**Six-axis robot arm for TIG welding with cold wire, on a pedestal**

**Who needs it**
- Job shops that weld aluminium frames and housings in small batches. Their seams lie on all sides of a part, and the welders are hard to replace.
- They want one machine, ready to weld, that bolts to the floor of an existing cell.

**Volume**
- 400 a year.

**What it must do**
- Carry 12 kg on the tool flange, torch included, with its centre of mass 80 mm ahead of the flange and up to 50 mm off its axis.
- Reach 1.85 m to the wrist centre.
- Turn a full circle about the upright axis, 180° each way, to serve tables all round.
- Reach at least 150°/s on the three main axes, 320°/s on the next two and 450°/s at the flange.
- Return to a taught point within 0.1 mm at the electrode.
- Roll the dressed torch at least 150° each way.
- Hold any pose through two shifts.

**What it must fit**
- Tool flange to ISO 9409-1-50-4-M6.
- Wire spools to ISO 544, S300, with 1 mm aluminium wire.
- Six M24 floor anchors on a 540 mm circle; the foot stays within 720 mm.
- Shoulder 950 to 1,150 mm above the floor, to suit the welding tables.
- A separate control cabinet with 400 V motor amplifiers and 24 V.
- A separate welding source, up to 350 A.

**Surroundings and safety**
- Indoors, 5 to 40 °C, with spatter and grinding dust.
- ISO 10218-1. If control fails, the three main axes must still stop just beyond their ranges.
- The arm must not drop when power fails, and a trapped person must be freed without the drives.
- No welding current may pass through the arm's metal.

**Mass**
- At most 520 kg with welding equipment, for the customers' trucks.

## Design

## What the payload asks of each axis

The links set the reach: 150 mm from axis 1 to axis 2, a lower arm of 900, then 795 along and 115 up to the wrist centre. Stretched out, 150 + 900 + √(795² + 115²) = 1,853 mm.

The load's centre lies 85 + 80 = 165 mm ahead of axis 5 and 50 mm aside, a lever of 172 mm. So 12 kg asks 20 N m of axes 4 and 5, to which the tilting link's own weight adds about 1, and 12 × 9.81 × 0.05 = 6 N m of axis 6. About axis 2 its lever is 1.88 m, or 221 N m. The arm's own weight brings that to an estimated 1,100 N m.

## Where motors, wire and hoses go

| Choice | Taken | Rejected, and why |
|---|---|---|
| Wrist motors | in the arm house, over axis 3 | at the wrist: three of 1.8 kg, 0.8 m out, ask about 40 N m more of axis 3 |
| Motor 1 | beside the axis, geared to a hollow reducer | on the axis: it blocks the cables' way |
| Lower arm | on one side, bolted to the reducers | a fork: a second bearing at each end, and the reducers shut in |
| Wire feeder | on the elbow | on the floor: soft 1 mm wire is pushed the whole way; at the wrist: some 8 kg of the 12 kg payload is gone |
| Torch hose, 28 mm | outside the arm | through the wrist: reducer 4 leaves a 24 mm bore, already full of shafts |

The one-sided arm lies 144 mm off the middle. About 80 kg beyond the elbow therefore twists it with 113 N m, which the reducers' main bearings take. The outside hose limits the wrist's roll to about half a turn each way.

## Torque and speed, axis by axis

| Axis | Needed, N m | Rated / peak, N m | Ratio | Speed, °/s | Motor, rpm |
|---|---|---|---|---|---|
| 1 | acceleration only | 920 / 2,450 | 105 | 175 | 3,063 |
| 2 | about 1,100 | 1,370 / 4,000 | 156 | 175 | 4,550 |
| 3 | about 270 | 410 / 1,030 | 161 | 175 | 4,696 |
| 4 | 21 | 76 / 216 | 96.8 | 360 | 5,809 |
| 5 | 21 | 33 / 73 | 96.8 | 360 | 5,809 |
| 6 | 6 | 11 / 23 | 50 | 500 | 4,167 |

Axis 2 holds its worst pose on continuous torque (11 N m × 156 × 0.8), so it needs no counterweight or gas spring. Axes 1 to 3 have cycloidal reducers, which bear an emergency stop. Axes 4 to 6 have strain wave reducers, for low play in little room. Reducer 1 carries the robot on bearings good for 4,900 N m for a moment. Axis 2's peak alone throws 4,000 N m on it, so a hard stop with the arm upright comes close to that limit or passes it, and is to be tested. A full-speed blow on axis 2's buffer, about 6,600 N m, exceeds it, and the bearings must then be checked. They hold up the whole robot, so before release reducer 1 must be a larger size that bears this blow. Still to be worked out are the arm's thrust at the shoulder, which acts about 0.27 m above reducer 1 and adds to both moments, that size, its seats in base and frame, and the gears and cable tube that pass through it.

The lower arm's twelve M10 screws hold 6 kN m by friction, but an emergency stop can load reducer 2 with 8 kN m. Two dowels with play bear only if the joint slips, and axis 2 must then be calibrated again. This stays open: the joint needs more or larger screws, to hold 8 kN m by friction alone.

## Three drives through one slim arm

Motor 4 turns the upper arm through spur gears and a hollow reducer. Motor 5 turns a tube inside the arm, and motor 6 a shaft inside that tube. Mitre gears turn both drives across the wrist, and two rows of spur gears take them to axis 5. Over 35 K the aluminium arm outgrows the steel tube by about 0.2 mm, so the tube's front bearing locates it and the rear one slides.

Play must stay small. Each mesh has 0.04 mm. On axis 1 that is 0.04/100 rad, divided by 36.75, or 0.02 mm at full reach. On axis 5 the meshes add up to about 0.06 mm at the electrode. This calls for ground flanks, with motors 1, 4 and 5 slid on their pilots to set the mesh, and shims behind the mitre gears.

## Stopping when control fails

Axis 1 must turn through a whole circle, so a fixed stop would cost range. A 40 mm pin hangs under the frame instead. A lug on the base swings it 25° until its tail meets a polyurethane buffer, and the axis stops at about 181° each way. The peak torque bends the pin with about 240 MPa. A full-speed blow on axis 1 with the arm stretched out drives the pin on to its stop plate; pin and buffer are then renewed. Nothing shows that the plate then holds, so before release the whole stop, from lug to buffer, must be made strong enough for this blow, clear of the larger reducer 1 and without costing axis 1 its full circle. Still to be worked out are the blow's energy, the buffer travel that takes it up, and the sections of lug, pin, pivot and frame that bear the force. The model has neither change yet: it still shows the smaller reducer 1 and the stop that this blow overloads.

Axes 2 and 3 meet polyurethane buffers 2° beyond their ranges. On axis 2, 4,000 N m at 140 mm is 28.6 kN, or 13 MPa on the buffer.

Each of the six axis motors has a spring-applied brake. Their holding torque isn't shown: axis 2 asks 1,100/156, or about 7 N m, of its brake, which the motor's maker must confirm. Six guarded buttons release the brakes from a 24 V rail that a battery may feed. That battery isn't in the model, and the cabinet must have one to free a trapped person in a power cut. Axes 2 and 3 sink once released, so the arm must be held up first; how is still to be settled.

## Keeping the welding current out

The filler wire is live. The feeder stands on a 10 mm laminate board, the conduit connectors have insulating stems, and the conduit holder at the spool is laminate. A 4 mm sleeve parts the torch's core from its shell.

## Pieces, materials and processes

At 400 a year, patterns for sand casting pay for the hollow links, while dies would not. The castings have 1.5° of draft, openings to hold their cores, and raised faces for milling.

| Pieces | Material | Process |
|---|---|---|
| Floor plate, column, top plate | S235 | cut or sawn, welded, seats then milled |
| Base | cast iron | sand cast, milled |
| Frame, lower arm | ductile iron | sand cast, milled |
| Arm house, gear housing, upper arm, wrist housing, covers | A356 | sand cast, machined |
| Tilt body, gland lid, motor plate, lantern, torch holder and clamp | 6061-T6 | milled |
| Spool axle and cap, bearing cartridge, torch adapter | 6061-T6 | turned |
| Six spur gears behind motors 1, 4 and 5 | 16MnCr5 | hobbed, case-hardened, ground |
| Drive tubes and shafts, stop pin | 42CrMo4 | turned; tubes and shafts ground |
| Tool flange, trunnion, idler axle, cable tube | C45 | turned |
| Seal track | 100Cr6 | turned, hardened, ground |
| Feeder case, panel, side, lid | DC01, 2 mm | laser-cut; all but the panel bent |
| Brackets, spool holder, flat covers | S235 | laser-cut, some bent |
| Insulating board, conduit holder | phenolic laminate | routed, milled |
| Pin buffers | polyurethane (TPU) | milled |

Iron gives the lower links stiffness where their weight costs less torque. Beyond the elbow, aluminium spares axes 2 and 3.

Bought: motors, reducers, bearings, seals, wrist gears, axis 2 and 3 buffers, connectors, hose pack, wire drive, collision sensor and a 400 A water-cooled torch.

## Cables and hoses

Two 11 mm and two 13 mm cables rise through axis 1. Bundled they need a 36 mm circle, and the bush leaves 48. A loose turn in the base takes up the swing. Two cables go on outside the lower arm to the arm house, and no robot cable passes axis 4. The hose pack comes up from a bight on the floor, which pays out as axis 1 turns.

## Assembly and service

1. Weld the pedestal, then machine its three seats.
2. Fit reducer 1, buffers, stop pin and base to the frame, and bolt the unit to the pedestal.
3. Add motors 1 and 2, reducer 2 and the lower arm, then the arm house with axis 3.
4. Build the wrist and upper arm on the bench, set their meshes, and screw them to the arm house as one unit.
5. Fit motors 4 and 5 through the rear hatch, lay the harness and fill the gears.
6. Add feeder, spool, hoses and torch, and calibrate at the zero marks.

The spool comes off after one M10 screw. The feeder's lid swings up after four.

## Check against the brief

| Target | Verdict |
|---|---|
| 12 kg, held through two shifts | met on rated torque, with the arm's weight estimated; heating to be tested |
| Reach 1.85 m | met, 1,853 mm |
| Axis 1, full circle | met, 180° each way |
| Speeds | to be tested under full load: the ratios give 175, 360 and 500°/s, but the motors then run above the 3,000 rpm or so of their rated power, and their torque there must first be worked out from their curves |
| 0.1 mm at the electrode | to be tested: spur and mitre play takes 0.02 mm on axis 1 and 0.06 mm on axis 5, before the reducers' own, still to be added |
| Dressed roll, 150° each way | to be tested; about 180° expected |
| Flange, spool, anchors, 400 V and 24 V | met: four M6 on a 50 mm circle round a 31.5 mm recess; 50.2 mm axle for the spool's 50.5 mm bore; six 26 mm holes on 540 mm; 400 V motors, 24 V brakes |
| Foot within 720 mm | met, 640 mm at the floor plate |
| Shoulder height | met, 1,045 mm |
| 350 A | torch rated 400 A; hose pack to be tested |
| 5 to 40 °C, dust | growth allowed for; sealing, and hoses and cables under spatter, to be tested |
| ISO 10218-1, stops, brakes | missed: stops and brakes are provided, but full-speed blows overload reducer 1's bearings and axis 1's stop; both must be designed anew, then tested at full speed and load; brake torque, the shoulder joint's screws and the freeing of a trapped person are open too |
| No current through the arm | insulated throughout; to be tested |
| 520 kg | to be weighed: an estimated 460 kg leaves 60 kg for the larger reducer 1, its seats and the stronger stop |

Trade-offs I accept:
- Axes 4, 5 and 6 are coupled through their gears, and the controller must correct for it.
- The hose bight needs free floor beside the pedestal, out to 1.4 m from axis 1; whether the customers' cells have it must still be asked.

design.py (build123d, millimetres) builds the pieces and their assembly, and ends with product, the parts list, where each made piece names the folder of its shop programs. Its other words: bodies: what moves as one, the first standing still; joins: how the copies of a body hold; joints: a tree, each at 0 in the pose drawn; stops: copies that meet at the end of a range; couples: gears, screws, belts and cables; followers: pushed along until they touch; cables: drawn only; order: each copy with the way it comes from, and how far; show: about six seconds of the product at work; stands: false if it is held, hung or bolted down; mounted: what a wall, door or bench holds; pushed: stays until it is moved on; yearly: how many are made in a year; spec: the ratings, loads, sizes and flows of such a product; drives: what moves each axis; tools: tool points with their payload. Part 1 of 5:

FILE: design.py
"""Six-axis industrial robot, 12 kg at 1.85 m, on a pedestal and dressed for TIG welding with cold wire."""
import functools
import math
from typing import NamedTuple

from build123d import *


# ---------------------------------------------------------------- kinds of sizes
# A "way" such as "-Y" is the side that a face looks to, and a "level" is its place along that axis.
# Across an axis, places are (y, z) for X, (x, z) for Y and (x, y) for Z.
# An outline is a list of corners (a, b) or (a, b, radius), and of hubs that it wraps.

PITCH = {3: 0.5, 4: 0.7, 5: 0.8, 6: 1, 8: 1.25, 10: 1.5, 12: 1.75, 16: 2, 20: 2.5}
CLEARANCE = {3: 3.4, 4: 4.5, 5: 5.5, 6: 6.6, 8: 9, 10: 11, 12: 13.5, 16: 18}
HEADS = {  # across, high, key
    "ISO4762": {3: (5.5, 3, 2.5), 4: (7, 4, 3), 5: (8.5, 5, 4), 6: (10, 6, 5), 8: (13, 8, 6), 10: (16, 10, 8), 12: (18, 12, 10), 16: (24, 16, 14)},
    "ISO7380": {4: (7.6, 2.2, 2.5), 5: (9.5, 2.75, 3), 6: (10.5, 3.3, 4)},
    "ISO4017": {10: (16, 6.4, 16), 16: (24, 10, 24)},
}
NUTS = {4: (7, 3.2), 6: (10, 5.2)}  # ISO 4032: across, high


def sign(way):
    return 1 if way[0] == "+" else -1


def opposite(way):
    return "-+"[sign(way) < 0] + way[1]


def across(axis, level=0, a=0, b=0):
    """The plane square to an axis."""
    origin = {"X": (level, a, b), "Y": (a, level, b), "Z": (a, b, level)}[axis]
    plane = {"X": Plane.YZ, "Y": Plane.XZ, "Z": Plane.XY}[axis]
    return Plane(origin, plane.x_dir, plane.z_dir)


def at(way, level=0, a=0, b=0):
    """A place whose z points that way."""
    plane = across(way[1], level, a, b)
    return Location(Plane(plane.origin, plane.x_dir, [sign(way) * (k == way[1]) for k in "XYZ"]))


def polar(d, angles, centre=(0, 0)):
    return [(centre[0] + d / 2 * math.cos(math.radians(a)), centre[1] + d / 2 * math.sin(math.radians(a))) for a in angles]


def ring(d, count, first=0, centre=(0, 0)):
    return polar(d, [first + 360 * k / count for k in range(count)], centre)


def grid(first, second):
    return [(a, b) for a in first for b in second]


class Hub(NamedTuple):
    a: float
    b: float
    r: float


def disc(d, a=0, b=0):
    return [Hub(a, b, d / 2)]


def box(a0, a1, b0, b1, r=0):
    return [(a0, b0, r), (a1, b0, r), (a1, b1, r), (a0, b1, r)]


def moved(corners, centre=(0, 0), angle=0, flip=1):
    """An outline or a pattern, mirrored in a (flip = -1), turned and shifted."""
    c, s = math.cos(math.radians(angle)), math.sin(math.radians(angle))
    places = [(centre[0] + flip * p[0] * c - p[1] * s, centre[1] + flip * p[0] * s + p[1] * c, *p[2:]) for p in corners]
    return [Hub(*new) if isinstance(old, Hub) else new for old, new in zip(corners, places)]


class Cut(NamedTuple):
    """A milled face, pocket or bore. width: how far in from the outline the metal reaches, if not all the way."""
    name: str
    way: str
    top: float
    floor: float
    corners: list
    width: float = 0
    fit: bool = False
    lead: float = 0


def lead_in(name, way, level, corners, lead=0.5):
    """The chamfer of a bore that is cut from its other end."""
    return Cut(name, way, level, level, corners, lead=lead)


class Rim(NamedTuple):
    """The broken edge round a cut face. inset: how far the draft has drawn the face in from its outline; an open rim ends at its last corner."""
    name: str
    way: str
    level: float
    corners: list
    inset: float = 0
    closed: bool = True


class Holes(NamedTuple):
    """Equal holes. kind: drill, flat (a counterbore), ream or tap; a blind one ends in the drill's point."""
    name: str
    way: str
    level: float
    spots: list
    d: float
    depth: float
    kind: str = "drill"
    through: bool = True
    fine: float = 0

    @property
    def pitch(self):
        return self.fine or PITCH[self.d]

    @property
    def pilot(self):
        """Diameter and full depth of the drilled hole."""
        if self.kind == "tap":
            return self.d - self.pitch, self.depth + 2 * self.pitch
        return (self.d - 0.2, self.depth + 1) if self.kind == "ream" else (self.d, self.depth)


class Screws(NamedTuple):
    """Equal screws whose heads bear at a level, and whose threads begin after the grip."""
    d: int
    length: int
    way: str
    level: float
    spots: list
    grip: float
    norm: str = "ISO4762"

    def clear(self, start=0, depth=None):
        return Holes(f"M{self.d} clearance", self.way, self.level - sign(self.way) * start, self.spots, CLEARANCE[self.d], depth or self.grip - start)

    def tapped(self, wall=None):
        depth = wall or math.ceil(self.length - self.grip + 2 * PITCH[self.d])
        return Holes(f"M{self.d} threads", self.way, self.level - sign(self.way) * self.grip, self.spots, self.d, depth, "tap", bool(wall))

    def sunk(self, d, depth):
        return Holes(f"M{self.d} seats", self.way, self.level + sign(self.way) * depth, self.spots, d, depth, "flat", False)

    def seen(self, way, level, spots=None):
        """The same screws in another piece's coordinates."""
        return self._replace(way=way, level=level, spots=spots or self.spots)


class Dowels(NamedTuple):
    """Equal pins, pressed for half their length into a joint face that looks that way."""
    d: int
    length: int
    way: str
    level: float
    spots: list

    def reamed(self, wall=None):
        return Holes("dowel holes", self.way, self.level, self.spots, self.d, wall or self.length / 2 + 1, "ream", bool(wall))

    def mating(self, wall=None):
        return self._replace(way=opposite(self.way)).reamed(wall)

    def locating(self, wall=None):
        """The round hole for the first pin of a pair."""
        return self._replace(spots=self.spots[:1]).mating(wall)

    def slot(self, wall=None):
        """The slot for the second pin. It points at the first, so it holds the angle and leaves their distance free."""
        first, second = self.spots
        heading = math.degrees(math.atan2(second[1] - first[1], second[0] - first[0]))
        ends = [Hub(*spot, self.d / 2) for spot in ring(SLOT_TRAVEL, 2, heading, second)]
        return Cut("dowel slot", opposite(self.way), self.level, self.level + sign(self.way) * self.mating(wall).depth, ends)

    seen = Screws.seen


def draw_screw(way, face):
    """The screw with a large washer that draws a shaft into a hub; the shaft ends behind the hub's face."""
    washer = END_WASHERS[4][2]
    return Screws(4, 8, way, face + sign(way) * washer, [(0, 0)], washer + DRAW, "ISO7380")


def zero_mark(way, level, spot, d=4):
    """One of two dimples, one on each link, that stand in line when their axis is at zero."""
    return Holes("zero mark", way, level, [spot], d, 2.5, through=False)


def ledge_rim(name, way, level, end, side, starts):
    """The three free edges of a ledge whose end is drafted from y = 0. starts: the x where each side begins."""
    corner = end - math.copysign(SLOPE * side, end)
    return Rim(name, way, level, [(starts[0], -side), (corner, -side, 2), (end, 0), (corner, side, 2), (starts[1], side)], closed=False)


def oil_port(way, level, floor, spots):
    """The thread of a taper plug, and the drilling from it to a gear room."""
    return [Holes("plug thread", way, level, spots, 10, 11, "tap", False, 1), Holes("oil way", way, level, spots, 9, abs(level - floor) + 1)]


class Panel(NamedTuple):
    """A flat of a sheet metal piece."""
    corners: list
    windows: list = ()
    flanges: list = ()


class Flange(NamedTuple):
    """A bend from first to last along x of a frame that is shifted and turned on its panel; the next panel lies toward +y."""
    origin: tuple
    heading: float
    first: float
    last: float
    angle: float
    panel: Panel


class Sheet(NamedTuple):
    thickness: float
    panel: Panel
    radius: float = 0
    brushed: bool = False


def lip(start, end, angle, depth, windows=()):
    """A plain flange along an edge that runs clockwise round its panel."""
    length = math.dist(start, end)
    return Flange(start, math.degrees(math.atan2(end[1] - start[1], end[0] - start[0])), 0, length, angle, Panel([(0, 0), (length, 0), (length, depth, 3), (0, depth, 3)], windows))


class Round(NamedTuple):
    """A turned piece: its outside and its bore as (radius, z), both with z rising."""
    outside: list
    inside: list = ()

    @property
    def profile(self):
        return [*self.outside, *(self.inside or [(0, self.outside[0][1]), (0, self.outside[-1][1])])[::-1]]


def shaft(*steps, chamfer=0.5):
    """z, diameter, z, diameter, ... z as a profile with both ends chamfered."""
    points = [(d / 2, z) for start, d, end in zip(steps[::2], steps[1::2], steps[2::2]) for z in (start, end)]
    (r0, z0), (r1, z1), c = points[0], points[-1], abs(chamfer)
    return [(r0 - chamfer, z0), (r0, z0 + c), *points[1:-1], (r1, z1 - c), (r1 - chamfer, z1)] if c else points


def bore(*steps, chamfer=0.5):
    return shaft(*steps, chamfer=-chamfer)


class Motor(NamedTuple):
    square: float
    length: float
    flange: float
    pilot: float
    circle: float
    screw: int
    shaft: float
    reach: float
    shoulder: float
    key: float


class Cycloidal(NamedTuple):
    flange: float
    body: float
    carrier: float
    length: float
    flange_from: float
    flange_to: float
    case_end: float

    @property
    def groove(self):
        return self.flange_to + 3


class Spur(NamedTuple):
    module: float
    teeth: int
    start: float
    end: float

    @property
    def tip(self):
        return self.module * (self.teeth + 2) / 2


class Mitre(NamedTuple):
    module: float
    teeth: int
    face: float
    front: float
    back: float
    hub: float
    bore: float


# ---------------------------------------------------------------- sizes
DRAFT = 1.5
SLOPE = math.tan(math.radians(DRAFT))
LEAD = 0.5  # lead-in chamfers
EDGE_BREAK, BRUSHED_EDGE = 0.5, 0.3  # on cut edges that a hand meets: milled, and brushed on sheet
SLOT_TRAVEL = 1  # by which a dowel's slot is longer than wide
SLIP = 0.06  # off a spigot that slides home
TIGHT = 0.04  # on a pressed seat
SNUG = 0.012  # k5 in a ball bearing or a small gear, M6 round a bearing
FLOATING = 0.015  # G6 round a bearing that slides in its seat
KEYED = 0.01  # off a motor's keyed shaft
RUN = 0.05  # between the running parts of a bought unit
DRAW = 0.5  # from a shaft's end to the face of its hub
BACKLASH = 0.02  # off each ground tooth, so 0.04 in a mesh
MESH_PLAY = 0.3  # on the pilot bores of motors 1, 4 and 5: each pinion is slid to that backlash before its motor is screwed tight
END_WASHERS = {10: (10.5, 30, 2.5), 8: (9, 28, 3), 5: (5.5, 18, 2), 4: (4.3, 12, 1)}  # ISO 7094 and 7093
GASKET_SHEET, GASKET = 1.5, 1.2  # as cut, and as squeezed
CORD, CORD_GROOVE = 2, (2.6, 1.6)  # of an O-ring; its groove's width and depth

# Skeleton
PEDESTAL_HEIGHT = 600
SHOULDER = (150, 445)
LOWER_ARM = 900
ELBOW_RISE = 115
UPPER_ARM = 795
FLANGE_REACH = 85
POSE = (0, 54, 18, 10, 18, -84)
RANGES = ((-180, 180), (-95, 155), (-180, 75), (-400, 400), (-120, 120), (-400, 400))
SPEEDS = (175, 175, 175, 360, 360, 500)
OVERRUN = 2  # degrees from the end of a range to its buffer
ELBOW = (LOWER_ARM, 0)
AXIS_4 = (0, ELBOW_RISE)

FOOT = Pos(0, 0, PEDESTAL_HEIGHT)
FRAME = FOOT * Rot(0, 0, POSE[0])
LOWER = FRAME * Pos(SHOULDER[0], 0, SHOULDER[1]) * Rot(0, POSE[1] - 90, 0)
HOUSE = LOWER * Pos(LOWER_ARM, 0, 0) * Rot(0, POSE[2] + 90, 0)
UPPER = HOUSE * Pos(0, 0, ELBOW_RISE) * Rot(POSE[3], 0, 0)
WRIST = UPPER * Pos(UPPER_ARM, 0, 0)
TILT = WRIST * Rot(0, POSE[4], 0)
TOOL = TILT * Pos(FLANGE_REACH, 0, 0) * Rot(0, 90, 0) * Rot(0, 0, POSE[5])

# Drives
LARGE_MOTOR = Motor(110, 272, 14, 95, 130, 8, 22, 50, 10, 6)
ELBOW_MOTOR = Motor(80, 195, 10, 70, 90, 6, 19, 40, 6, 6)
WRIST_MOTOR = Motor(60, 150, 8, 50, 70, 5, 14, 37, 11, 5)
BRAKE_SPAN, RESOLVER_SPAN, MOTOR_PLUG = (0.6, 0.76), (0.82, 0.9), 0.68  # of a motor's length
BASE_REDUCER = Cycloidal(262, 210, 186, 70, 18, 33, 70)
SHOULDER_REDUCER = BASE_REDUCER._replace(length=104)
ELBOW_REDUCER = Cycloidal(170, 138, 112, 65, 13, 27, 65)
RATIOS = (36.75, 156, 161, 50, 50, 50)
CENTRE_WHEEL, FRAME_PINION = Spur(2, 100, 0, 16), Spur(2, 35, 0, 18)
MOTOR_PINION, ROLL_WHEEL, BEND_WHEEL = Spur(1, 47, 0, 8), Spur(1, 91, 0, 8), Spur(1, 91, 0, 7)  # the pinion passes through its motor's pilot bore
MOTOR_RATIO = ROLL_WHEEL.teeth / MOTOR_PINION.teeth

# Pedestal
PLATE_D, PLATE = 640, 20
TOP_PLATE_SHIFT, TOP_PLATE_FACED = -18, 19
COLUMN_D, COLUMN_WALL = 390, 10
COLUMN_LENGTH = PEDESTAL_HEIGHT - PLATE - TOP_PLATE_FACED
FOOT_BOLTS = Screws(16, 65, "+Z", 48, ring(510, 3), 48, "ISO4017")
FOOT_DOWELS, FOOT_DOWEL_DEPTH = Dowels(12, 30, "+Z", 0, polar(510, (113, -113))), 17
FLOOR_PLATE_BORE, TOP_PLATE_BORE = 300, 120
FLOOR_PLATE = Sheet(PLATE, Panel(disc(PLATE_D), [disc(FLOOR_PLATE_BORE), *(disc(26, *p) for p in ring(540, 6))]))
TOP_PLATE = Sheet(PLATE, Panel(disc(PLATE_D, TOP_PLATE_SHIFT), [disc(TOP_PLATE_BORE)]))
FLOOR_PLATE_RIMS, TOP_PLATE_RIMS = ([Rim("outline", way, level, plate.panel.corners) for way, level in (("-Z", 0), ("+Z", PLATE))] for plate in (FLOOR_PLATE, TOP_PLATE))
TOP_PLATE_SEATS = [Cut("seat of a foot", "+Z", PLATE, TOP_PLATE_FACED, moved(box(154, 282, -104, 104, 11), angle=angle)) for angle in range(0, 360, 120)]
TOP_PLATE_HOLES = [FOOT_BOLTS.seen("+Z", FOOT_BOLTS.level + TOP_PLATE_FACED).tapped(TOP_PLATE_FACED), FOOT_DOWELS.seen("+Z", TOP_PLATE_FACED).reamed(TOP_PLATE_FACED)]

# Base: z from the foot
BASE_SKIRT, BASE_DECK, BASE_HUB, CARRIER_1 = 10, 126, 146, 143
BASE_HUB_D = 204
BASE_DRUM = [(0, BASE_SKIRT), (205, BASE_SKIRT), (202.5, 98, 12), (188, BASE_DECK, 5), (104, BASE_DECK, 5), (BASE_HUB_D / 2, BASE_HUB + 3), (0, BASE_HUB + 3)]
BASE_VAULT = [(0, -4), (192, -4), (189, 94, 12), (178, 114, 8), (112, 114, 20), (100, 110, 20), (26, 110, 3), (26, 150), (0, 150)]
BASE_RIB, BASE_RIBS, BASE_RIB_TOP = box(96, 186, -7, 7, 3), 18, 139
BASE_PAD, BASE_PAD_TOP = [(160, -98, 4), (182, -96, 4), (200, -70, 12), (278, -60, 12), (278, 60, 12), (200, 70, 12), (182, 96, 4), (160, 98, 4)], 47
BASE_GUSSET = [(44, box(176, 266, 44, 59, 4)), (124, box(160, 180, 46.5, 56.5, 4))]
SOLE_RELIEFS = [(box(269, 290, -11, 11, 4), 9), (box(226, 290, 43, 80, 6), 5), (box(226, 290, -80, -43, 6), 5)]  # outline, height
BOX_REAR = -310
BOX_SECTION = [(-113, BASE_SKIRT), (113, BASE_SKIRT), (108, 178, 12), (0, 196, 400), (-108, 178, 12)]
BOX_ROOM = box(-92, 92, 22, 166, 12)
BOX_FRONT = [(0, 112), (190, 112), (238, 200), (0, 200)]  # the cone in which the stop pin passes
STOP_LUG = [(116, box(-240, -161, -35, 35, 4)), (168, box(-238, -164, -6, 6, 4))]  # the swung stop pin lies along either flank
SIGHT_ANGLE, SIGHT_HEIGHT = -60, 214  # of the turret's calibration recess, which stands over the base's zero mark
BASE_SCREWS = Screws(12, 50, "-Z", 113, ring(140, 9), CARRIER_1 - 113)
COVER_IN = BOX_REAR - GASKET
COVER_THICKNESS = 12
COVER_OUT = COVER_IN - COVER_THICKNESS
BASE_COVER_SCREWS = Screws(6, 25, "-X", COVER_OUT, grid((-101, 101), (30, 90, 150)), COVER_THICKNESS + GASKET)
BOTTOM_D, BOTTOM_SEAT, BOTTOM_SHEET = 394, 13, 3
BOTTOM_SCREWS = Screws(6, 12, "-Z", BOTTOM_SEAT - BOTTOM_SHEET, ring(368, 5), BOTTOM_SHEET, "ISO7380")
BOTTOM_PLATE = Sheet(BOTTOM_SHEET, Panel(disc(BOTTOM_D), [disc(CLEARANCE[6], *p) for p in BOTTOM_SCREWS.spots]))
EARTH_SCREW = Screws(6, 10, "-Z", BASE_SCREWS.level - 1, [(-44, 0)], 1)
CABLE_TUBE_D, CABLE_TUBE_BORE, CABLE_TUBE_LENGTH, TUBE_GROOVE = 60, 54, 179, 3.5
CABLE_BUSH = Round(shaft(-20, CABLE_TUBE_BORE + TIGHT, 0, 58, 3), bore(-20, 48, 3, chamfer=2))
BASE_CUTS = [
    Cut("soles", "-Z", -3, 0, disc(580), 105),
    Cut("bottom plate recess", "-Z", -3, BOTTOM_SEAT, disc(BOTTOM_D + 2), 30),
    Cut("seat of the carrier screws", "-Z", 110, BASE_SCREWS.level, disc(170), 62),
    Cut("hub", "+Z", BASE_HUB + 3, BASE_HUB, disc(210), 82),
    Cut("carrier pilot", "+Z", BASE_HUB, CARRIER_1, disc(BASE_REDUCER.carrier), 70, True, LEAD),
    Cut("cable tube seat", "+Z", CARRIER_1, BASE_SCREWS.level - 1, disc(CABLE_TUBE_D), 5, True, LEAD),
    Cut("cover face", "-X", BOX_REAR - 3, BOX_REAR, box(-130, 130, -5, 212, 32), 62),
    FOOT_DOWELS.slot(FOOT_DOWEL_DEPTH),
]
BASE_RIMS = [Rim("hub", "+Z", BASE_HUB, disc(BASE_HUB_D + 0.5)), Rim("cover face", "-X", BOX_REAR, BOX_SECTION)]
BASE_HOLES = [FOOT_BOLTS.seen("+Z", 45).sunk(34, 3), FOOT_BOLTS.clear(3), BASE_SCREWS.clear(), BASE_COVER_SCREWS.tapped(), BOTTOM_SCREWS.tapped(), EARTH_SCREW.tapped(),
              FOOT_DOWELS.locating(FOOT_DOWEL_DEPTH), zero_mark("+Z", BASE_RIB_TOP, *polar(290, [SIGHT_ANGLE]))]

# Base cover with its hood
HOOD_ROWS = [(COVER_OUT + 1, 104, 166, 177, 195), (-398, 98, 169.5, 175, 191)]  # x, half width, underside, eaves, crown
POWER_PLUG, SIGNAL_PLUG, BATTERY = (-62, 92), (5, 66), (30, 116)
BRAKE_BUTTONS = grid(range(-20, 81, 20), [36])
BUTTON_GUARD_OUTLINE, BUTTON_GUARD = box(-33, 93, 13, 49, 4), 10  # the buttons end 5 below its face
GUARD_SCREWS = Screws(4, 16, "-X", COVER_OUT - BUTTON_GUARD, grid((-10, 70), [20]), BUTTON_GUARD)
BUTTON_GUARD_HOLES = [Holes("finger holes", "+Z", BUTTON_GUARD, BRAKE_BUTTONS, 17, BUTTON_GUARD), GUARD_SCREWS.seen("+Z", BUTTON_GUARD).clear()]
POWER_PLUG_SCREWS = Screws(4, 10, "-X", COVER_OUT - 4, moved(grid((-16, 16), (-65, 65)), POWER_PLUG), 4)  # housing size 24B
BOARD_SIZE, BOARD_THICKNESS, BOARD_CENTRE, STANDOFF = (110, 100), 1.6, (30, 98), 40
BOARD_HOLES = grid((-49, 49), (-44, 44))
BOARD_SOCKETS = {"cabinet": (-25, -34), "battery": (0, 38), **{f"resolver {k}": (36, 12 * (3.5 - k)) for k in range(1, 7)}}
BOARD_SCREWS = Screws(4, 8, "+X", COVER_IN + STANDOFF + BOARD_THICKNESS, moved(BOARD_HOLES, BOARD_CENTRE), BOARD_THICKNESS)
BATTERY_SCREWS = Screws(4, 10, "+X", COVER_IN + 3, moved([(-36, 0), (36, 0)], BATTERY), 3)
BASE_CLAMP, BASE_CLAMP_SIZE, BUNDLE = (POWER_PLUG[0], 68), (56, 36, 18), grid((8, -8), (8, -8))  # each cable's shift in z and y
BASE_CLAMP_SPOTS = grid((-23, 23), [-8])
BASE_CLAMP_SCREWS = Screws(4, 25, "+X", COVER_IN + STANDOFF + BASE_CLAMP_SIZE[2], moved(BASE_CLAMP_SPOTS, BASE_CLAMP), BASE_CLAMP_SIZE[2])
STANDOFFS = BOARD_SCREWS.spots + BASE_CLAMP_SCREWS.spots
BASE_COVER_CUTS = [
    Cut("joint face", "+X", COVER_IN + 2.5, COVER_IN, box(-130, 130, -5, 212, 32)),
    Cut("connector face", "-X", COVER_OUT - 2, COVER_OUT, box(-126, 126, -2, 163, 11)),
    Cut("gate", "+X", COVER_IN, COVER_OUT - 2, box(-30, 30, 190, 214, 11)),
    Cut("power connector window", "+X", COVER_IN, COVER_OUT - 2.5, moved(box(-17.5, 17.5, -56, 56, 6), POWER_PLUG)),
]
BASE_COVER_HOLES = [
    BASE_COVER_SCREWS.seen("+X", COVER_IN).clear(0, COVER_THICKNESS + 2),
    Holes("standoff and battery threads", "+X", COVER_IN, STANDOFFS + BATTERY_SCREWS.spots, 4, 8, "tap", False),
    Holes("signal connector", "+X", COVER_IN, [SIGNAL_PLUG], 20, COVER_THICKNESS + 2, "tap", fine=1.5),
    Holes("brake buttons", "+X", COVER_IN, BRAKE_BUTTONS, 12, COVER_THICKNESS + 2, "tap", fine=1),
    POWER_PLUG_SCREWS.tapped(), GUARD_SCREWS.tapped(),
]

# Harness clamps: x runs with the cables
CABLE_D, LARGE_CABLE_D, LEAD_D, CABLE_GAP, GLAND_HEIGHT, ROUND_PLUG_HEIGHT = 11, 13, 10, 20, 20, 28
RISERS = (CABLE_D, LARGE_CABLE_D, CABLE_D, LARGE_CABLE_D)  # through axis 1: resolvers 3 to 6, motor 1, motors 3 to 6, motor 2
SLACK_TURN = (140, 28)  # radius and height of their turn in the base
CLAMP_SIZE, CLAMP_FOOT_THICKNESS, CLAMP_SHIFT = (24, 42, 24), 8, -14
CLAMP_FOOT_SPOTS = [(0, -30), (0, 30)]
CLAMP_FOOT = Sheet(CLAMP_FOOT_THICKNESS, Panel(box(-27, 10, -40, 40, 3)))
CLAMP_FOOT_HOLES = [Holes("clamp thread", "+Z", CLAMP_FOOT_THICKNESS, [(CLAMP_SHIFT, 0)], 6, CLAMP_FOOT_THICKNESS, "tap"),
                    Holes("M6 clearance", "+Z", CLAMP_FOOT_THICKNESS, CLAMP_FOOT_SPOTS, CLEARANCE[6], CLAMP_FOOT_THICKNESS)]
TURRET_CLAMP, TURRET_PAD = ((30, 250), 20), -148
ARM_CLAMPS = [((156, 0), 0), ((760, -2), -34)]

# Frame: z from the foot
TURRET_BOTTOM = CARRIER_1 + BASE_REDUCER.flange_to
FRAME_DECK, MOTOR_1_SEAT, MOTOR_2_SEAT, SHOULDER_FACE, FRAME_BACK, FRAME_SIDE = 278, 305, -8, -105, 4, 73
MOTOR_1 = (-CENTRE_WHEEL.module * (CENTRE_WHEEL.teeth + FRAME_PINION.teeth) / 2, 0)
TURRET_D, SHOULDER_BOSS_D, FRAME_BOSS_ROOT = 268, 268, -90
TURRET = [(0, TURRET_BOTTOM - 3), (TURRET_D / 2, TURRET_BOTTOM - 3), (TURRET_D / 2, 258, 10), (108, 293, 10), (0, 296)]
TURRET_PAD_OUTLINE = moved(box(-24, 9, -39, 39, 8), *TURRET_CLAMP)
PINION_CASE, PINION_CASE_SIDE = [(-194, 233, 16), (-50, 233, 4), (-50, 310, 4), (-194, 310, 4)], 60
STOP_PAD_FRONT, STOP_PAD_SIDE = 226, 70
FRAME_HUMP = [(-66, 244, 14), (222, 238, 30), (228, 362, 20), (62, 362, 14), (54, 448, 14), (-18, 448, 30), (-66, 410, 14)]
FRAME_UPRIGHT = [(-24, 250, 20), (100, 204, 20), (185, 222, 60), (258, 243, 36), (279, 335, 150), Hub(*SHOULDER, 141), (-22, 408, 60)]
FRAME_PANEL = [(192, 258, 6), (242, 266, 12), (260, 340, 4), (226, 312, 60), (192, 300, 4)]
FRAME_MARK_PAD = box(146, 183, 266, 303, 4)
SHOULDER_MARK, ELBOW_MARK = 14, (98, -9)  # from their axes
GEAR_ROOM_1 = [(0, 170), (101, 170), (101, 184), (108, 187, 2), (108, FRAME_DECK, 3), (30, FRAME_DECK), (30, 296), (0, 296)]
PINION_ROOM = [(0, 242), (43, 242, 6), (43, 314), (0, 314)]
PLUG_ROOM = [(-54, 290, 8), (140, 290, 8), (140, 326, 10), (60, 326, 30), (28, 400, 8), (-54, 400, 8)]
DRAIN_PLUG, DRAIN_PLUG_SEAT = (-160, -18), 235.5
FRAME_WINDOW = box(-36, 22, 320, 384, 10)
# The stop pin hangs on a hardened radial pivot. It swings aside at the base's lug until its tail meets a buffer, so axis 1 stops just past half a turn each way.
STOP_PIN, STOP_PIN_D, STOP_FACE, STOP_SWING = (178, 0), 40, 230, 25
STOP_PIVOT, STOP_TAIL = (16, 70), 74  # the pivot is m6, and the ends of its slot keep it in the pin
STOP_PIVOT_AT = STOP_FACE + STOP_PIVOT[0] / 2 + RUN
STOP_PIN_SHAPE = Round(shaft(-88, STOP_PIN_D, STOP_TAIL, chamfer=1))
STOP_PIN_HOLE = Holes("pivot hole", "+X", STOP_PIN_D / 2, [(0, 0)], STOP_PIVOT[0], STOP_PIN_D, "ream")
POCKET_LENGTH, POCKET_MOUTH, POCKET_END, POCKET_FLOOR, POCKET_TOP = 48, 44, 82, 16, 80  # from the pivot
POCKET_HALF = [(POCKET_MOUTH, -18, 4), (POCKET_MOUTH, POCKET_FLOOR, 4), (POCKET_END, POCKET_FLOOR, 6), (POCKET_END, POCKET_TOP, 6)]
PIN_BUFFER_FLANK = [(z * math.tan(math.radians(STOP_SWING)) + STOP_PIN_D / 2 / math.cos(math.radians(STOP_SWING)), z, 2) for z in (POCKET_TOP - 2, POCKET_FLOOR)]
PIN_BUFFER = [*PIN_BUFFER_FLANK, (POCKET_END, POCKET_FLOOR, 7), (POCKET_END, POCKET_TOP - 2, 7)]  # polyurethane, 95 Shore A
STOP_PLATE_SPOTS = grid([0], (-54, 54))
STOP_PLATE = Sheet(6, Panel(box(-38, 38, -66, 66, 6), [box(-21, 21, -42, 42, 8), *(disc(CLEARANCE[8], *p) for p in STOP_PLATE_SPOTS)]))
STOP_PLATE_SCREWS = Screws(8, 16, "-Z", STOP_FACE - STOP_PLATE.thickness, moved(STOP_PLATE_SPOTS, STOP_PIN), STOP_PLATE.thickness)
# The wedge under axis 2 has a buffer on each flank, which a pad on the lower arm's edge meets. The drive's 4000 Nm press it with 13 MPa,
# and the 470 J of an overrun squeeze it to half its height with 47 kN, or 6.6 kNm
WEDGE_FACE, WEDGE_ROOT, WEDGE_BUFFER = -147, -96, (60, 40, 40)  # long, wide, high
WEDGE_BUFFER_AT, STRIKE_PAD = (140, -127), 98  # in the lower arm's coordinates, as it strikes
WEDGE_SEAT = STRIKE_PAD + WEDGE_BUFFER[2]
WEDGE_FLANKS = [(RANGES[1][0] - OVERRUN, "+Z"), (RANGES[1][1] + OVERRUN, "-Z")]  # axis 2, and the edge that strikes
WEDGE_SEATS = [Pos(SHOULDER[0], 0, SHOULDER[1]) * Rot(0, angle - 90, 0) * at(opposite(edge), sign(edge) * WEDGE_SEAT, *WEDGE_BUFFER_AT) * Rot(-sign(edge) * DRAFT, 0, 0) for angle, edge in WEDGE_FLANKS]
WEDGE_TOES = {WEDGE_FACE: [(68, 228, 4), (36, 262, 20), (-3, 268, 3)], WEDGE_ROOT: [(64, 226, 4), (32, 250, 20), (-5, 252, 3)]}
WEDGE_SCREWS = Screws(6, 16, "+Z", 5, grid((-15, 15), [0]), 5)
CALIBRATION_PLUG, CALIBRATION_SEAT, HOSE_POST, HOSE_POST_HEIGHT = (-178, -48), 237, (66, 344), 150
TURRET_SCREWS = Screws(10, 35, "-Z", CARRIER_1 + BASE_REDUCER.flange_from, ring(238, 16), 15)
CASE_2_CIRCLE, CASE_2_JACKS = 234, (105, 285)  # two of its holes are jacking threads
CASE_2_ANGLES = sorted({78, 258, *(45 * group + 9 * k - 3 for group in range(8) for k in range(4))} - {*CASE_2_JACKS})
CASE_2_SCREWS = Screws(8, 30, "-Y", SHOULDER_FACE - 15, polar(CASE_2_CIRCLE, CASE_2_ANGLES, SHOULDER), 15)
MOTOR_1_SCREWS = Screws(8, 25, "+Z", MOTOR_1_SEAT + LARGE_MOTOR.flange, ring(LARGE_MOTOR.circle, 4, 45, MOTOR_1), LARGE_MOTOR.flange)
MOTOR_2_SCREWS = Screws(8, 25, "+Y", MOTOR_2_SEAT + LARGE_MOTOR.flange, ring(LARGE_MOTOR.circle, 4, 45, SHOULDER), LARGE_MOTOR.flange)
FRAME_COVER_THICKNESS = 6
FRAME_COVER_SCREWS = Screws(6, 16, "+Y", FRAME_SIDE + GASKET + FRAME_COVER_THICKNESS, grid((-46, 32), (312, 392)), GASKET + FRAME_COVER_THICKNESS)
FRAME_COVER_OUTLINE = box(-55, 41, 303, 401, 9)
FRAME_GLANDS = grid((-22, 8), (337, 367))
TURRET_CLAMP_SCREWS = Screws(6, 16, "-Y", TURRET_PAD - CLAMP_FOOT_THICKNESS, moved(CLAMP_FOOT_SPOTS, *TURRET_CLAMP), CLAMP_FOOT_THICKNESS)
SPOOL_SHEET, SPOOL_SPACER = 4, 41
SPOOL_WEB = FRAME_BACK + SPOOL_SHEET + SPOOL_SPACER
SPOOL_SCREWS = Screws(10, 65, "+Y", SPOOL_WEB + SPOOL_SHEET, polar(240, (100, 132), SHOULDER), SPOOL_SPACER + 2 * SPOOL_SHEET)
FRAME_CUTS = [
    Cut("reducer 1 face", "-Z", TURRET_BOTTOM - 3, TURRET_BOTTOM, disc(274), 40),
    Cut("reducer 1 bore", "-Z", TURRET_BOTTOM, 190, disc(BASE_REDUCER.body), 5, True, 1),
    Cut("seal seat", "-Z", FRAME_DECK, FRAME_DECK + 8, disc(75), 8, True, 1),
    Cut("neck round the cable tube", "-Z", FRAME_DECK + 8, FRAME_DECK + 14, disc(CABLE_TUBE_D + 6), 5),
    Cut("stop face", "-Z", 200, STOP_FACE, moved(box(-41, 60, -78, 78, 11), STOP_PIN)),
    Cut("pivot slot", "-Z", STOP_FACE, 2 * STOP_PIVOT_AT - STOP_FACE, moved(box(-40, 40, -STOP_PIVOT[0] / 2 - RUN, STOP_PIVOT[0] / 2 + RUN, 6.5), STOP_PIN)),
    Cut("reducer 2 face", "-Y", SHOULDER_FACE - 3, SHOULDER_FACE, disc(280, *SHOULDER), 42),
    Cut("reducer 2 bore", "-Y", SHOULDER_FACE, -64, disc(SHOULDER_REDUCER.body, *SHOULDER), 5, True, 1),
    Cut("clamp pad", "-Y", TURRET_PAD - 3, TURRET_PAD, moved(box(-36, 20, -50, 50, 11), *TURRET_CLAMP)),
    Cut("motor 1 face", "+Z", MOTOR_1_SEAT + 5, MOTOR_1_SEAT, box(-206, -77, -72, 72, 11), 42),
    Cut("motor 1 pilot", "+Z", MOTOR_1_SEAT, MOTOR_1_SEAT - 5, disc(LARGE_MOTOR.pilot + MESH_PLAY, *MOTOR_1), 6, True, LEAD),
    Cut("cover face", "+Y", FRAME_SIDE + 6, FRAME_SIDE, box(-78, 46, 300, 406, 11), 45),
    Cut("spool holder pad", "+Y", FRAME_BACK + 3, FRAME_BACK, box(10, 200, 512, 600, 11)),
    Cut("motor 2 face", "+Y", MOTOR_2_SEAT + 3, MOTOR_2_SEAT, moved(box(-59, 59, -59, 59, 11), SHOULDER), 36),
    Cut("motor 2 pilot", "+Y", MOTOR_2_SEAT, MOTOR_2_SEAT - 5, disc(LARGE_MOTOR.pilot, *SHOULDER), 6, True, LEAD),
    Cut("front slot", "+X", 280, 230, [Hub(-48, 278, 11), Hub(-48, 300, 11)]),  # blind, so the cable rooms stay shut
]
FRAME_RIMS = [
    Rim("reducer 1 face", "-Z", TURRET_BOTTOM, disc(TURRET_D)),
    Rim("reducer 2 face", "-Y", SHOULDER_FACE, disc(SHOULDER_BOSS_D, *SHOULDER), SLOPE * (FRAME_BOSS_ROOT - SHOULDER_FACE)),
    Rim("clamp pad", "-Y", TURRET_PAD, TURRET_PAD_OUTLINE, SLOPE * (FRAME_BOSS_ROOT - TURRET_PAD)),
    ledge_rim("motor 1 face", "+Z", MOTOR_1_SEAT, PINION_CASE[0][0], PINION_CASE_SIDE, (-85, -85)),
    ledge_rim("stop face", "-Z", STOP_FACE, STOP_PAD_FRONT, STOP_PAD_SIDE, (218, 150)),
]
FRAME_HOLES = [
    TURRET_SCREWS.tapped(), CASE_2_SCREWS.tapped(), MOTOR_1_SCREWS.tapped(), MOTOR_2_SCREWS.tapped(), SPOOL_SCREWS.tapped(),
    FRAME_COVER_SCREWS.tapped()._replace(depth=13), TURRET_CLAMP_SCREWS.tapped(), STOP_PLATE_SCREWS.tapped(),
    zero_mark("-Y", -104, (SHOULDER[0] + SHOULDER_MARK, 294)),
    Holes("hose post seat", "+Y", FRAME_SIDE + 3, [HOSE_POST], 24, 3, "flat", False),
    Holes("hose post thread", "+Y", FRAME_SIDE, [HOSE_POST], 10, 15, "tap", False),
    Holes("calibration plug seat", "-Z", CALIBRATION_SEAT - 5, [CALIBRATION_PLUG], 20, 5, "flat", False),
    Holes("calibration thread", "-Z", CALIBRATION_SEAT, [CALIBRATION_PLUG], 8, 13, "tap", False),
    Holes("drain plug seat", "-Z", DRAIN_PLUG_SEAT - 3, [DRAIN_PLUG], 18, 3, "flat", False),
    Holes("drain plug thread", "-Z", DRAIN_PLUG_SEAT, [DRAIN_PLUG], 10, 7, "tap", fine=1),
]
OIL_FLOOR_2 = -30
DRAIN_2, DRAIN_2_END = (SHOULDER[0], 349), OIL_FLOOR_2 - 8  # at the lowest point of gear room 2
FRAME_PORTS = [*oil_port("+Z", 294, FRAME_DECK, [(-35, 94)]), *oil_port("+Y", FRAME_BACK, OIL_FLOOR_2, [(175, 529)]), *oil_port("+Y", FRAME_SIDE + 3, DRAIN_2_END, [DRAIN_2])]
OIL_PLUG_ANGLE, OIL_PLUG_HEIGHT, OIL_PLUG_SEAT = -79, 191, 131
TURRET_PORTS = [  # each on a face that is turned from +X by its angle
    (OIL_PLUG_ANGLE, [], [Holes("oil plug seat", "+X", 135, [(0, OIL_PLUG_HEIGHT)], 22, 135 - OIL_PLUG_SEAT, "flat", False),
                          Holes("oil plug thread", "+X", OIL_PLUG_SEAT, [(0, OIL_PLUG_HEIGHT)], 10, 27, "tap", fine=1)]),
    (SIGHT_ANGLE, [Cut("calibration recess", "+X", 135, 126, [Hub(-5, SIGHT_HEIGHT, 9), Hub(5, SIGHT_HEIGHT, 9)])], []),
]

# Lower arm: x from axis 2
CARRIER_2 = SHOULDER_FACE - SHOULDER_REDUCER.flange_to
ELBOW_FACE = -104
CARRIER_3 = ELBOW_FACE - ELBOW_REDUCER.flange_to
ARM_FACE, ARM_PARTING, ARM_BOSS_FACE, ARM_WALL = -180, -140, -188, 9
ARM_OUTLINE = [Hub(0, 0, 106), (150, -92, 600), (560, -85, 3000), Hub(*ELBOW, 68), (560, 85, 3000), (150, 92, 600)]
ARM_LEVELS = [(ARM_FACE, 21), (-159, 0.5), (ARM_PARTING, 0), (-121, 0.5), (-108, 12)]  # y, and how far the outline stands back
ARM_ROOM = [(30, -93, 24), (150, -83, 300), (560, -76, 2000), (872, -60, 24), (872, 60, 24), (560, 76, 2000), (150, 83, 300), (30, 93, 24)]
ARM_ROOM_LEVELS = [(ARM_FACE + ARM_WALL, 16), (-155, 0.5), (-125, 0.5), (-117, 8)]
ARM_FLOORS = [((0, 0), [(0, -160), (85, -160, 10), (110, -146, 10), (146, -146, 10), (172, -110), (0, -110)]),
              (ELBOW, [(0, -154), (60, -154, 6), (73, -141, 6), (162, -141, 6), (180, -110), (0, -110)])]
ARM_RELIEFS = [((0, 0), [(0, -132), (137, -132, 5), (156, -104), (0, -104)]), (ELBOW, [(0, -125), (78, -125), (84, -131, 3), (156, -131, 5), (170, -104), (0, -104)])]
ARM_OVALS = [(54, 19, 46, -160), (856, 19, 35, -154)]  # x, half length, half width, floor
ARM_SLOT = [Hub(208, 0, 18), Hub(384, 0, 18)]
ARM_BOSSES = grid((192, 392, 614), (-56, 56))
ARM_TIE = 458
BUFFER_X, BUFFER_SEAT, BUFFER_SIZE = 256, -92, (72, 34, 16)
BUFFER_SPOTS = [(-18, 0), (18, 0)]
BUFFER_SCREWS = Screws(6, 16, "-Z", BUFFER_SEAT - 7, moved(BUFFER_SPOTS, (BUFFER_X, ARM_PARTING)), 7)
SHOULDER_SCREWS = Screws(10, 40, "-Y", CARRIER_2 - 20, polar(166, [s * (100 + 14.5 * k) for s in (1, -1) for k in range(4)]) + grid([54], (-30, -10, 10, 30)), 20)
# Class 12.9 at 70 Nm, they hold 6 kNm by friction; with the dowels the joint bears the reducer's 8 kNm of an emergency stop.
SHOULDER_DOWELS = Dowels(12, 30, "-Y", CARRIER_2, polar(150, (165, -165)))
SHOULDER_DOWEL_HOLE = 12.2  # the pilot centres the arm, so the dowels have play in it and bear only if the joint slips
ELBOW_ANGLES = [group + 19 * (k - 1.5) for group in (66, 180, -66) for k in range(4)]
ELBOW_SCREWS = Screws(8, 35, "-Y", CARRIER_3 - 21, polar(90, ELBOW_ANGLES, ELBOW), 21)
ARM_CLAMP_SCREWS = Screws(6, 16, "-Y", ARM_BOSS_FACE - CLAMP_FOOT_THICKNESS, [p for place in ARM_CLAMPS for p in moved(CLAMP_FOOT_SPOTS, *place)], CLAMP_FOOT_THICKNESS)
LOWER_ARM_CUTS = [
    Cut("shoulder face", "+Y", -132, CARRIER_2 + 3, disc(266)),
    Cut("shoulder pilot", "+Y", CARRIER_2 + 3, CARRIER_2, disc(SHOULDER_REDUCER.carrier), 0, True, LEAD),
    Cut("elbow face", "+Y", -125, CARRIER_3 + 3, disc(174, *ELBOW)),
    Cut("elbow pilot", "+Y", CARRIER_3 + 3, CARRIER_3, disc(ELBOW_REDUCER.carrier, *ELBOW), 0, True, LEAD),
    Cut("buffer pad", "-Z", BUFFER_SEAT - 3, BUFFER_SEAT, moved(box(-48, 48, -28, 28, 11), (BUFFER_X, ARM_PARTING))),
]
LOWER_ARM_RIMS = [Rim(cut.name, cut.way, cut.floor, [(x, -z), hub, (x, z)], SLOPE * (cut.floor - ARM_PARTING), closed=False)
                  for cut, hub, (x, z) in ((LOWER_ARM_CUTS[0], ARM_OUTLINE[0], (78, 99)), (LOWER_ARM_CUTS[2], ARM_OUTLINE[3], (862, 70)))]
LOWER_ARM_HOLES = [
    SHOULDER_SCREWS.sunk(18, 3), SHOULDER_SCREWS.clear(), ELBOW_SCREWS.sunk(14, 3), ELBOW_SCREWS.clear(), ARM_CLAMP_SCREWS.tapped(17),
    Holes("bosses", "-Y", ARM_BOSS_FACE - 2, ARM_BOSSES + ARM_CLAMP_SCREWS.spots, 26, 2, "flat", False),
    Holes("equipment threads", "-Y", ARM_BOSS_FACE, ARM_BOSSES, 8, 17, "tap"),
    Holes("tie holes", "-Y", ARM_FACE, [(ARM_TIE, -21), (ARM_TIE, 21)], 8, ARM_WALL),
    Holes("calibration holes", "-Y", ARM_FACE, [(-50, 0), ELBOW], 16, 18, "flat", False),
    Holes("label holes", "-Y", SHOULDER_SCREWS.level - 2, grid([10], (-84, -92)), 4, 6, through=False),
    BUFFER_SCREWS.tapped(12), SHOULDER_DOWELS.mating(17)._replace(d=SHOULDER_DOWEL_HOLE),
    zero_mark("-X", -105, (ARM_PARTING - 4, -SHOULDER_MARK)), zero_mark("-Z", -69, (LOWER_ARM + ELBOW_MARK[1], ARM_PARTING + 6)),
]

# Arm house: x from axis 3 along the upper arm
HOUSE_SIDE, HOUSE_PARTING, HOUSE_REAR, HOUSE_FRONT, MOTOR_3_SEAT, CHIN_FACE = 88, -62, -110, 144, -44, 119
HOUSE_SECTION = [(-HOUSE_SIDE, 0), (HOUSE_SIDE, 0), (HOUSE_SIDE, 226, 26), (-HOUSE_SIDE, 230.5, 26)]
HOUSE_OUTLINE = [(-115.5, 66, 6), (58, 66, 20), (100, 20, 20), (149.5, 20, 5), (149.5, 260, 6), (-115.5, 260, 6)]
HOUSE_CHEEK = [(-114, 110, 5), (-115, 70, 8), (-103, 50, 30), (-99, 24, 8), Hub(0, 0, 91), (148, -4, 8), (148, 110, 5)]
CHEEK_BACK = MOTOR_3_SEAT + 3
HOUSE_CHIN = box(56, CHIN_FACE + 5, -112, 80, 8)
HOUSE_ROOM = [(-96, 78, 6), (62, 78, 20), (104, 34, 14), (128, 34, 6), (128, 250), (-96, 250)]
HOUSE_ROOM_SECTION = [(-80, 0), (80, 0), (80, 218, 18), (-80, 221, 18)]
HOUSE_MOUTH, HOUSE_HATCH, CHIN_MOUTH = box(-68, 68, 80, 214, 8), box(-66, 66, 88, 210, 8), box(-62, -8, -102, -46, 8)
LIFTING_LUG = [(128, 106, 5), (76, 105, 8), (60, 72, 4), (89, 30, 4), (128, 40, 8), (145, 64, 4), (126, 68, 4), (116, 50, 10), (100, 48, 10), (80, 76, 10), (86, 92, 6), (128, 94, 5)]
LUG_FACE = -125
# A tongue inside the lower arm has a buffer on each flank, which the lug meets end on. The drive's 1030 Nm press it with 14 MPa,
# and the 50 J of an overrun squeeze it by a third
ELBOW_BUFFER, ELBOW_BUFFER_AT, TONGUE_FACE = (30, 30, 8), (15, -113), -98  # across, high, stud; along the lug's flank, y
LUG_FLANKS = [(-1, LIFTING_LUG[2], LIFTING_LUG[1]), (1, LIFTING_LUG[3], LIFTING_LUG[4])]  # side, inner and outer corner
ELBOW_SEATS = [Pos(LOWER_ARM, 0, 0) * Rot(0, end + side * OVERRUN + 90, 0) * Pos(p[0], 0, p[1]) * Rot(0, -math.degrees(math.atan2(q[1] - p[1], q[0] - p[0])), 0)
               * Pos(*ELBOW_BUFFER_AT) * Rot(90 - side * (90 + DRAFT), 0, 0) * Pos(0, 0, -ELBOW_BUFFER[1]) for end, (side, p, q) in zip(RANGES[2], LUG_FLANKS)]
TONGUE_ENDS = [(-14, 0), (12, 0), (12, -22)], [(5, -22), (11, 0), (-14, 0)]  # from each seat
ELBOW_THREAD = Holes("buffer thread", "+Z", 0, [(0, 0)], ELBOW_BUFFER[2], 13, "tap", False)
HOUSE_MARK_PAD, HOUSE_HEEL, HOUSE_SCALLOP = box(88, 116, -26, 7, 5), [(-99, 25, 3), (-84, 4, 3), (-74, 29, 3)], box(-130, -82, 30, 58, 7)
BRACKET_SHEET, BRACKET_PAD = 4, 91
BRACKET_SPOTS = [(-61, 116), (-61, 196), (105, 196)]
BRACKET_SCREWS = [Screws(8, 20, way, sign(way) * (BRACKET_PAD + BRACKET_SHEET), BRACKET_SPOTS, BRACKET_SHEET) for way in ("-Y", "+Y")]
CASE_3_CIRCLE = 154
CASE_3_SCREWS, CASE_3_JACKS = Screws(6, 25, "-Y", ELBOW_FACE - 14, ring(CASE_3_CIRCLE, 16), 14), ring(CASE_3_CIRCLE, 2, 180 / 16)
MOTOR_3_SCREWS = Screws(6, 20, "+Y", MOTOR_3_SEAT + ELBOW_MOTOR.flange, ring(ELBOW_MOTOR.circle, 4, 45), ELBOW_MOTOR.flange)
GEAR_HOUSING_SCREWS = Screws(8, 35, "+X", HOUSE_FRONT + 20, grid((-78, 78), (60, 192)), 20)
GEAR_HOUSING_DOWELS = Dowels(8, 20, "+X", HOUSE_FRONT, [(-74, 38), (77, 206)])
HATCH_IN = HOUSE_REAR - GASKET
HATCH_OUTLINE = box(-85, 85, 71, 226, 24)
HATCH_SCREWS = Screws(6, 20, "-X", HATCH_IN - 6, grid((-76, 76), (98, 147, 196)) + [(0, 79), (0, 218)], 6 + GASKET)
GLAND_LID_OUTLINE, GLAND_LID_HEIGHT = box(-80, 10, -109, -38, 7), 16
LID_GLANDS = [(-48, -86), (-22, -64)]

LID_SCREWS = Screws(5, 25, "+X", CHIN_FACE + GLAND_LID_HEIGHT, grid((-72, 2), (-101, -46)), GLAND_LID_HEIGHT)
MOTOR_3_GLAND, MOTOR_3_GLAND_D, CHIN_BACK, OIL_FLOOR_3 = (77, -86), 25, 14, -62
# The junction is a potted breakout on the lid's inside, and has no plugs: its four leads are plugged at the motors
LID_RECESS, JUNCTION_OUTLINE, JUNCTION_HEIGHT, JUNCTION_LEADS = 5, box(-58, -12, -97, -53, 4), 15, [(-42, MOTOR_3_GLAND[1]), *grid((-48, -24, -36), [-74])]
JUNCTION_SEAT = CHIN_FACE + LID_RECESS
JUNCTION_SCREWS = Screws(4, 20, "-X", JUNCTION_SEAT - JUNCTION_HEIGHT, [(-50, -61), (-20, -89)], JUNCTION_HEIGHT)
MOTOR_SOCKET, MOTOR_PLUG_AT, MOTOR_PLUG_OUTLET, MOTOR_PLUG_TURNS = (17, 8), 2, (34, 20), (125, 55, 165)  # of motors 4 to 6
HOUSE_PORTS = oil_port("+Y", CHEEK_BACK, OIL_FLOOR_3, grid([-54], (-20, 20)))
ARM_HOUSE_CUTS = [
    Cut("front face", "+X", HOUSE_FRONT + 6, HOUSE_FRONT, box(-104, 104, -22, 246, 32)),
    Cut("gland lid face", "+X", CHIN_FACE + 5, CHIN_FACE, box(-96, 26, -124, -35, 11), 40),
    Cut("rear face", "-X", HOUSE_REAR - 6, HOUSE_REAR, box(-104, 104, 44, 246, 32), 62),
    Cut("reducer face", "-Y", ELBOW_FACE - 3, ELBOW_FACE, disc(178), 28),
    Cut("reducer bore", "-Y", ELBOW_FACE, -64, disc(ELBOW_REDUCER.body), 5, True, 1),
    Cut("motor pilot", "-Y", OIL_FLOOR_3, MOTOR_3_SEAT + 4, disc(ELBOW_MOTOR.pilot), 5, True),
    Cut("motor face", "+Y", CHEEK_BACK, MOTOR_3_SEAT, box(-44, 44, -44, 44, 11), 28),
    lead_in("motor pilot", "+Y", MOTOR_3_SEAT, disc(ELBOW_MOTOR.pilot)),
]
ARM_HOUSE_RIMS = [Rim(name, way, level, [(HOUSE_SIDE, far), *HOUSE_SECTION[2:], (-HOUSE_SIDE, cheek, 4), (CHEEK_BACK, cheek), (CHEEK_BACK, near)])
                  for name, way, level, far, near, cheek in (("front face", "+X", HOUSE_FRONT, 24, 20.5, -6.5), ("rear face", "-X", HOUSE_REAR, 70, 66.5, 62))]  # z of the lower edge
ARM_HOUSE_HOLES = [
    CASE_3_SCREWS.tapped(), GEAR_HOUSING_SCREWS.tapped(), HATCH_SCREWS.tapped(), LID_SCREWS.tapped(), GEAR_HOUSING_DOWELS.reamed(),
    zero_mark("-Y", -HOUSE_SIDE - 4, ELBOW_MARK, 8),
    *(s.seen(s.way, sign(s.way) * BRACKET_PAD).sunk(26, 2.5) for s in BRACKET_SCREWS), *(s.tapped(19) for s in BRACKET_SCREWS),
    Holes("gland seat", "+Y", CHIN_BACK + 1, [MOTOR_3_GLAND], 34, 2, "flat", False),
    Holes("gland thread", "+Y", CHIN_BACK - 1, [MOTOR_3_GLAND], MOTOR_3_GLAND_D, 10, "tap", fine=1.5),
]
ARM_HOUSE_JIG_HOLES = [MOTOR_3_SCREWS.tapped(), *HOUSE_PORTS]

# Gear housing of axis 4, in the arm house's coordinates
GEAR_BOX_FRONT, NOSE_END, MOTOR_PLATE, UNIT_4_SEAT = 200, 290, 10, 202
# A matched pair, back to back: clamping the rings face to face gives the preload that is ground into them. A lock nut clamps the inner rings;
# the outer ones stand 1 proud of their seat, and still 0.5 at their least width
MAIN_BEARING, MAIN_BEARING_AT, CLAMP_GAP = (70, 100, 16), (246, 262), 1
MAIN_SHOULDER, ARM_SEAL = MAIN_BEARING_AT[1] + MAIN_BEARING[2], (80, 100, 7)
LOCK_NUT, LOCK_NUT_PITCH = (MAIN_BEARING[0], 90, 9), 1.5  # DIN 70852
CLAMP_RING_SPOTS = ring(109, 8)
CLAMP_RING = Sheet(8, Panel(disc(119.5), [disc(93)]))
CLAMP_RING_HOLES = [Holes("M4 clearance", "+Z", CLAMP_RING.thickness, CLAMP_RING_SPOTS, CLEARANCE[4], CLAMP_RING.thickness)]
CLAMP_RING_SCREWS = Screws(4, 20, "-X", MAIN_BEARING_AT[0] - CLAMP_RING.thickness, moved(CLAMP_RING_SPOTS, AXIS_4), CLAMP_RING.thickness + CLAMP_GAP)
MOTOR_ANGLES = (117, 63)
WRIST_MOTORS = polar(MOTOR_PINION.module * (MOTOR_PINION.teeth + ROLL_WHEEL.teeth), MOTOR_ANGLES, AXIS_4)
GEAR_BOX_OUTLINE = [(-HOUSE_SIDE, 229, 26), (-HOUSE_SIDE, -3, 26), (-20, -3, 60), (HOUSE_SIDE, 24, 24), (HOUSE_SIDE, 229, 26)]
GEAR_NOSE = [(0, 195), (85, 195), (85, GEAR_BOX_FRONT), (82, GEAR_BOX_FRONT + 4, 6), (78, NOSE_END + 3), (0, NOSE_END + 3)]
GEAR_ROOM_4 = [(0, 138), (73, 138), (72.5, UNIT_4_SEAT - 3), (56, UNIT_4_SEAT - 3), (56, 244), (45, 244), (45, 296), (0, 296)]
MOTOR_PLATE_OUTLINE = [(-58, 34, 12), (58, 34, 12), (83, 110, 30), (78, 162, 20), (65, 220, 12), (-65, 220, 12), (-78, 162, 20), (-83, 110, 30)]
PLATE_SCREWS = Screws(5, 16, "-X", HOUSE_FRONT + 5.5, [(-50, 44), (50, 44), (-73, 149), (73, 149)], MOTOR_PLATE - 5.5)
UNIT_4_SCREWS = Screws(5, 20, "-X", UNIT_4_SEAT - 8, ring(132, 12, 15, AXIS_4), 8)
CABLE_BRACKET_SEAT, CABLE_BRACKET_THICKNESS = 241, 6
CABLE_BRACKET_SCREWS = Screws(6, 16, "+X", CABLE_BRACKET_SEAT + CABLE_BRACKET_THICKNESS, [(-62, 39), (-38, 26)], CABLE_BRACKET_THICKNESS)
GEAR_HOUSING_CUTS = [
    Cut("joint face", "-X", HOUSE_FRONT - 3, HOUSE_FRONT, box(-104, 104, -18, 245, 32), 70),
    Cut("motor plate recess", "-X", HOUSE_FRONT, HOUSE_FRONT + MOTOR_PLATE, MOTOR_PLATE_OUTLINE, 36),
    GEAR_HOUSING_DOWELS.slot(),
    Cut("reducer face", "-X", UNIT_4_SEAT - 3, UNIT_4_SEAT, disc(144, *AXIS_4), 18),
    Cut("reducer pilot", "-X", UNIT_4_SEAT, MAIN_BEARING_AT[0] + CLAMP_GAP, disc(120, *AXIS_4), 16, True, LEAD),
    Cut("bearing seat", "-X", MAIN_BEARING_AT[0] + CLAMP_GAP, MAIN_SHOULDER, disc(MAIN_BEARING[1] - SNUG, *AXIS_4), 5, True, LEAD),
    Cut("nose", "+X", NOSE_END + 3, NOSE_END, disc(164, *AXIS_4), 40),
    Cut("seal seat", "+X", NOSE_END, NOSE_END - ARM_SEAL[2], disc(ARM_SEAL[1], *AXIS_4), 5, True, LEAD),
    Cut("cable bracket pad", "+X", CABLE_BRACKET_SEAT + 3, CABLE_BRACKET_SEAT, [Hub(*p, 14) for p in CABLE_BRACKET_SCREWS.spots]),
]
GEAR_HOUSING_HOLES = [
    GEAR_HOUSING_SCREWS.seen("-X", HOUSE_FRONT).clear(0, 22), GEAR_HOUSING_SCREWS.sunk(15, 2.5),
    PLATE_SCREWS.tapped(), CABLE_BRACKET_SCREWS.tapped(), GEAR_HOUSING_DOWELS.locating(),
]
GEAR_HOUSING_PORTS = oil_port("+Y", HOUSE_SIDE - 0.5, 62, grid([180], (85, 170)))  # for semi-fluid grease
GEAR_HOUSING_JIG_HOLES = [UNIT_4_SCREWS.tapped(), CLAMP_RING_SCREWS.tapped(), *GEAR_HOUSING_PORTS, zero_mark("+Y", 78.5, (NOSE_END - 6, ELBOW_RISE))]

# Upper arm: x from axis 3, about axis 4
WRIST_ROOT = -148
TUBE_START, TUBE_END, TUBE_FLAT = NOSE_END + 1, UPPER_ARM + WRIST_ROOT, 46
TUBE_ROOT = [(0, 232), (38, 232), (38, TUBE_START - 4, 4), (77.5, TUBE_START - 2), (77.5, 317, 5), (58, 323, 18), (53, 345, 80), (51, 410, 600), (50, 545), (0, 545)]
TUBE_FLARE = [(545, 50, 50, 50), (560, 50, 50, 49), (578, 51, 50, 44), (596, 56, 52, 35), (612, 63, 55.5, 26), (624, 65, 57, 22), (636, 65, 57, 22), (TUBE_END + 3, 65, 57, 22)]  # x, half width, half height, corner
TUBE_ROOM = [(0, 228), (14, 228), (14, 258, 10), (21, 272, 10), (21, 312, 20), (38, 345, 30), (38, 600, 20), (27, 628, 10), (27, TUBE_END + 6), (0, TUBE_END + 6)]
# Journal, thread, end face and bore are turned in one chucking. The bore holds the seal and centres the flexspline, which has no bearing of its own
JOURNAL_END, JOURNAL_SEAL, JOURNAL_SEAL_AT, THREAD_RELIEF = 235, (22, 32, 7), 240, (245, 67.7, 248)
TUBE_JOURNAL = shaft(JOURNAL_END, LOCK_NUT[0], THREAD_RELIEF[2], MAIN_BEARING[0] + SNUG, TUBE_START + 1, chamfer=1)[:-1]
JOURNAL_BORE = bore(JOURNAL_END, JOURNAL_SEAL[1], JOURNAL_SEAL_AT + JOURNAL_SEAL[2] + LEAD)[:-1]
SEAL_TRACK = Round(shaft(0, ARM_SEAL[0], TUBE_START - MAIN_SHOULDER, chamfer=1), bore(0, MAIN_BEARING[0], TUBE_START - MAIN_SHOULDER))  # also the bearings' shoulder
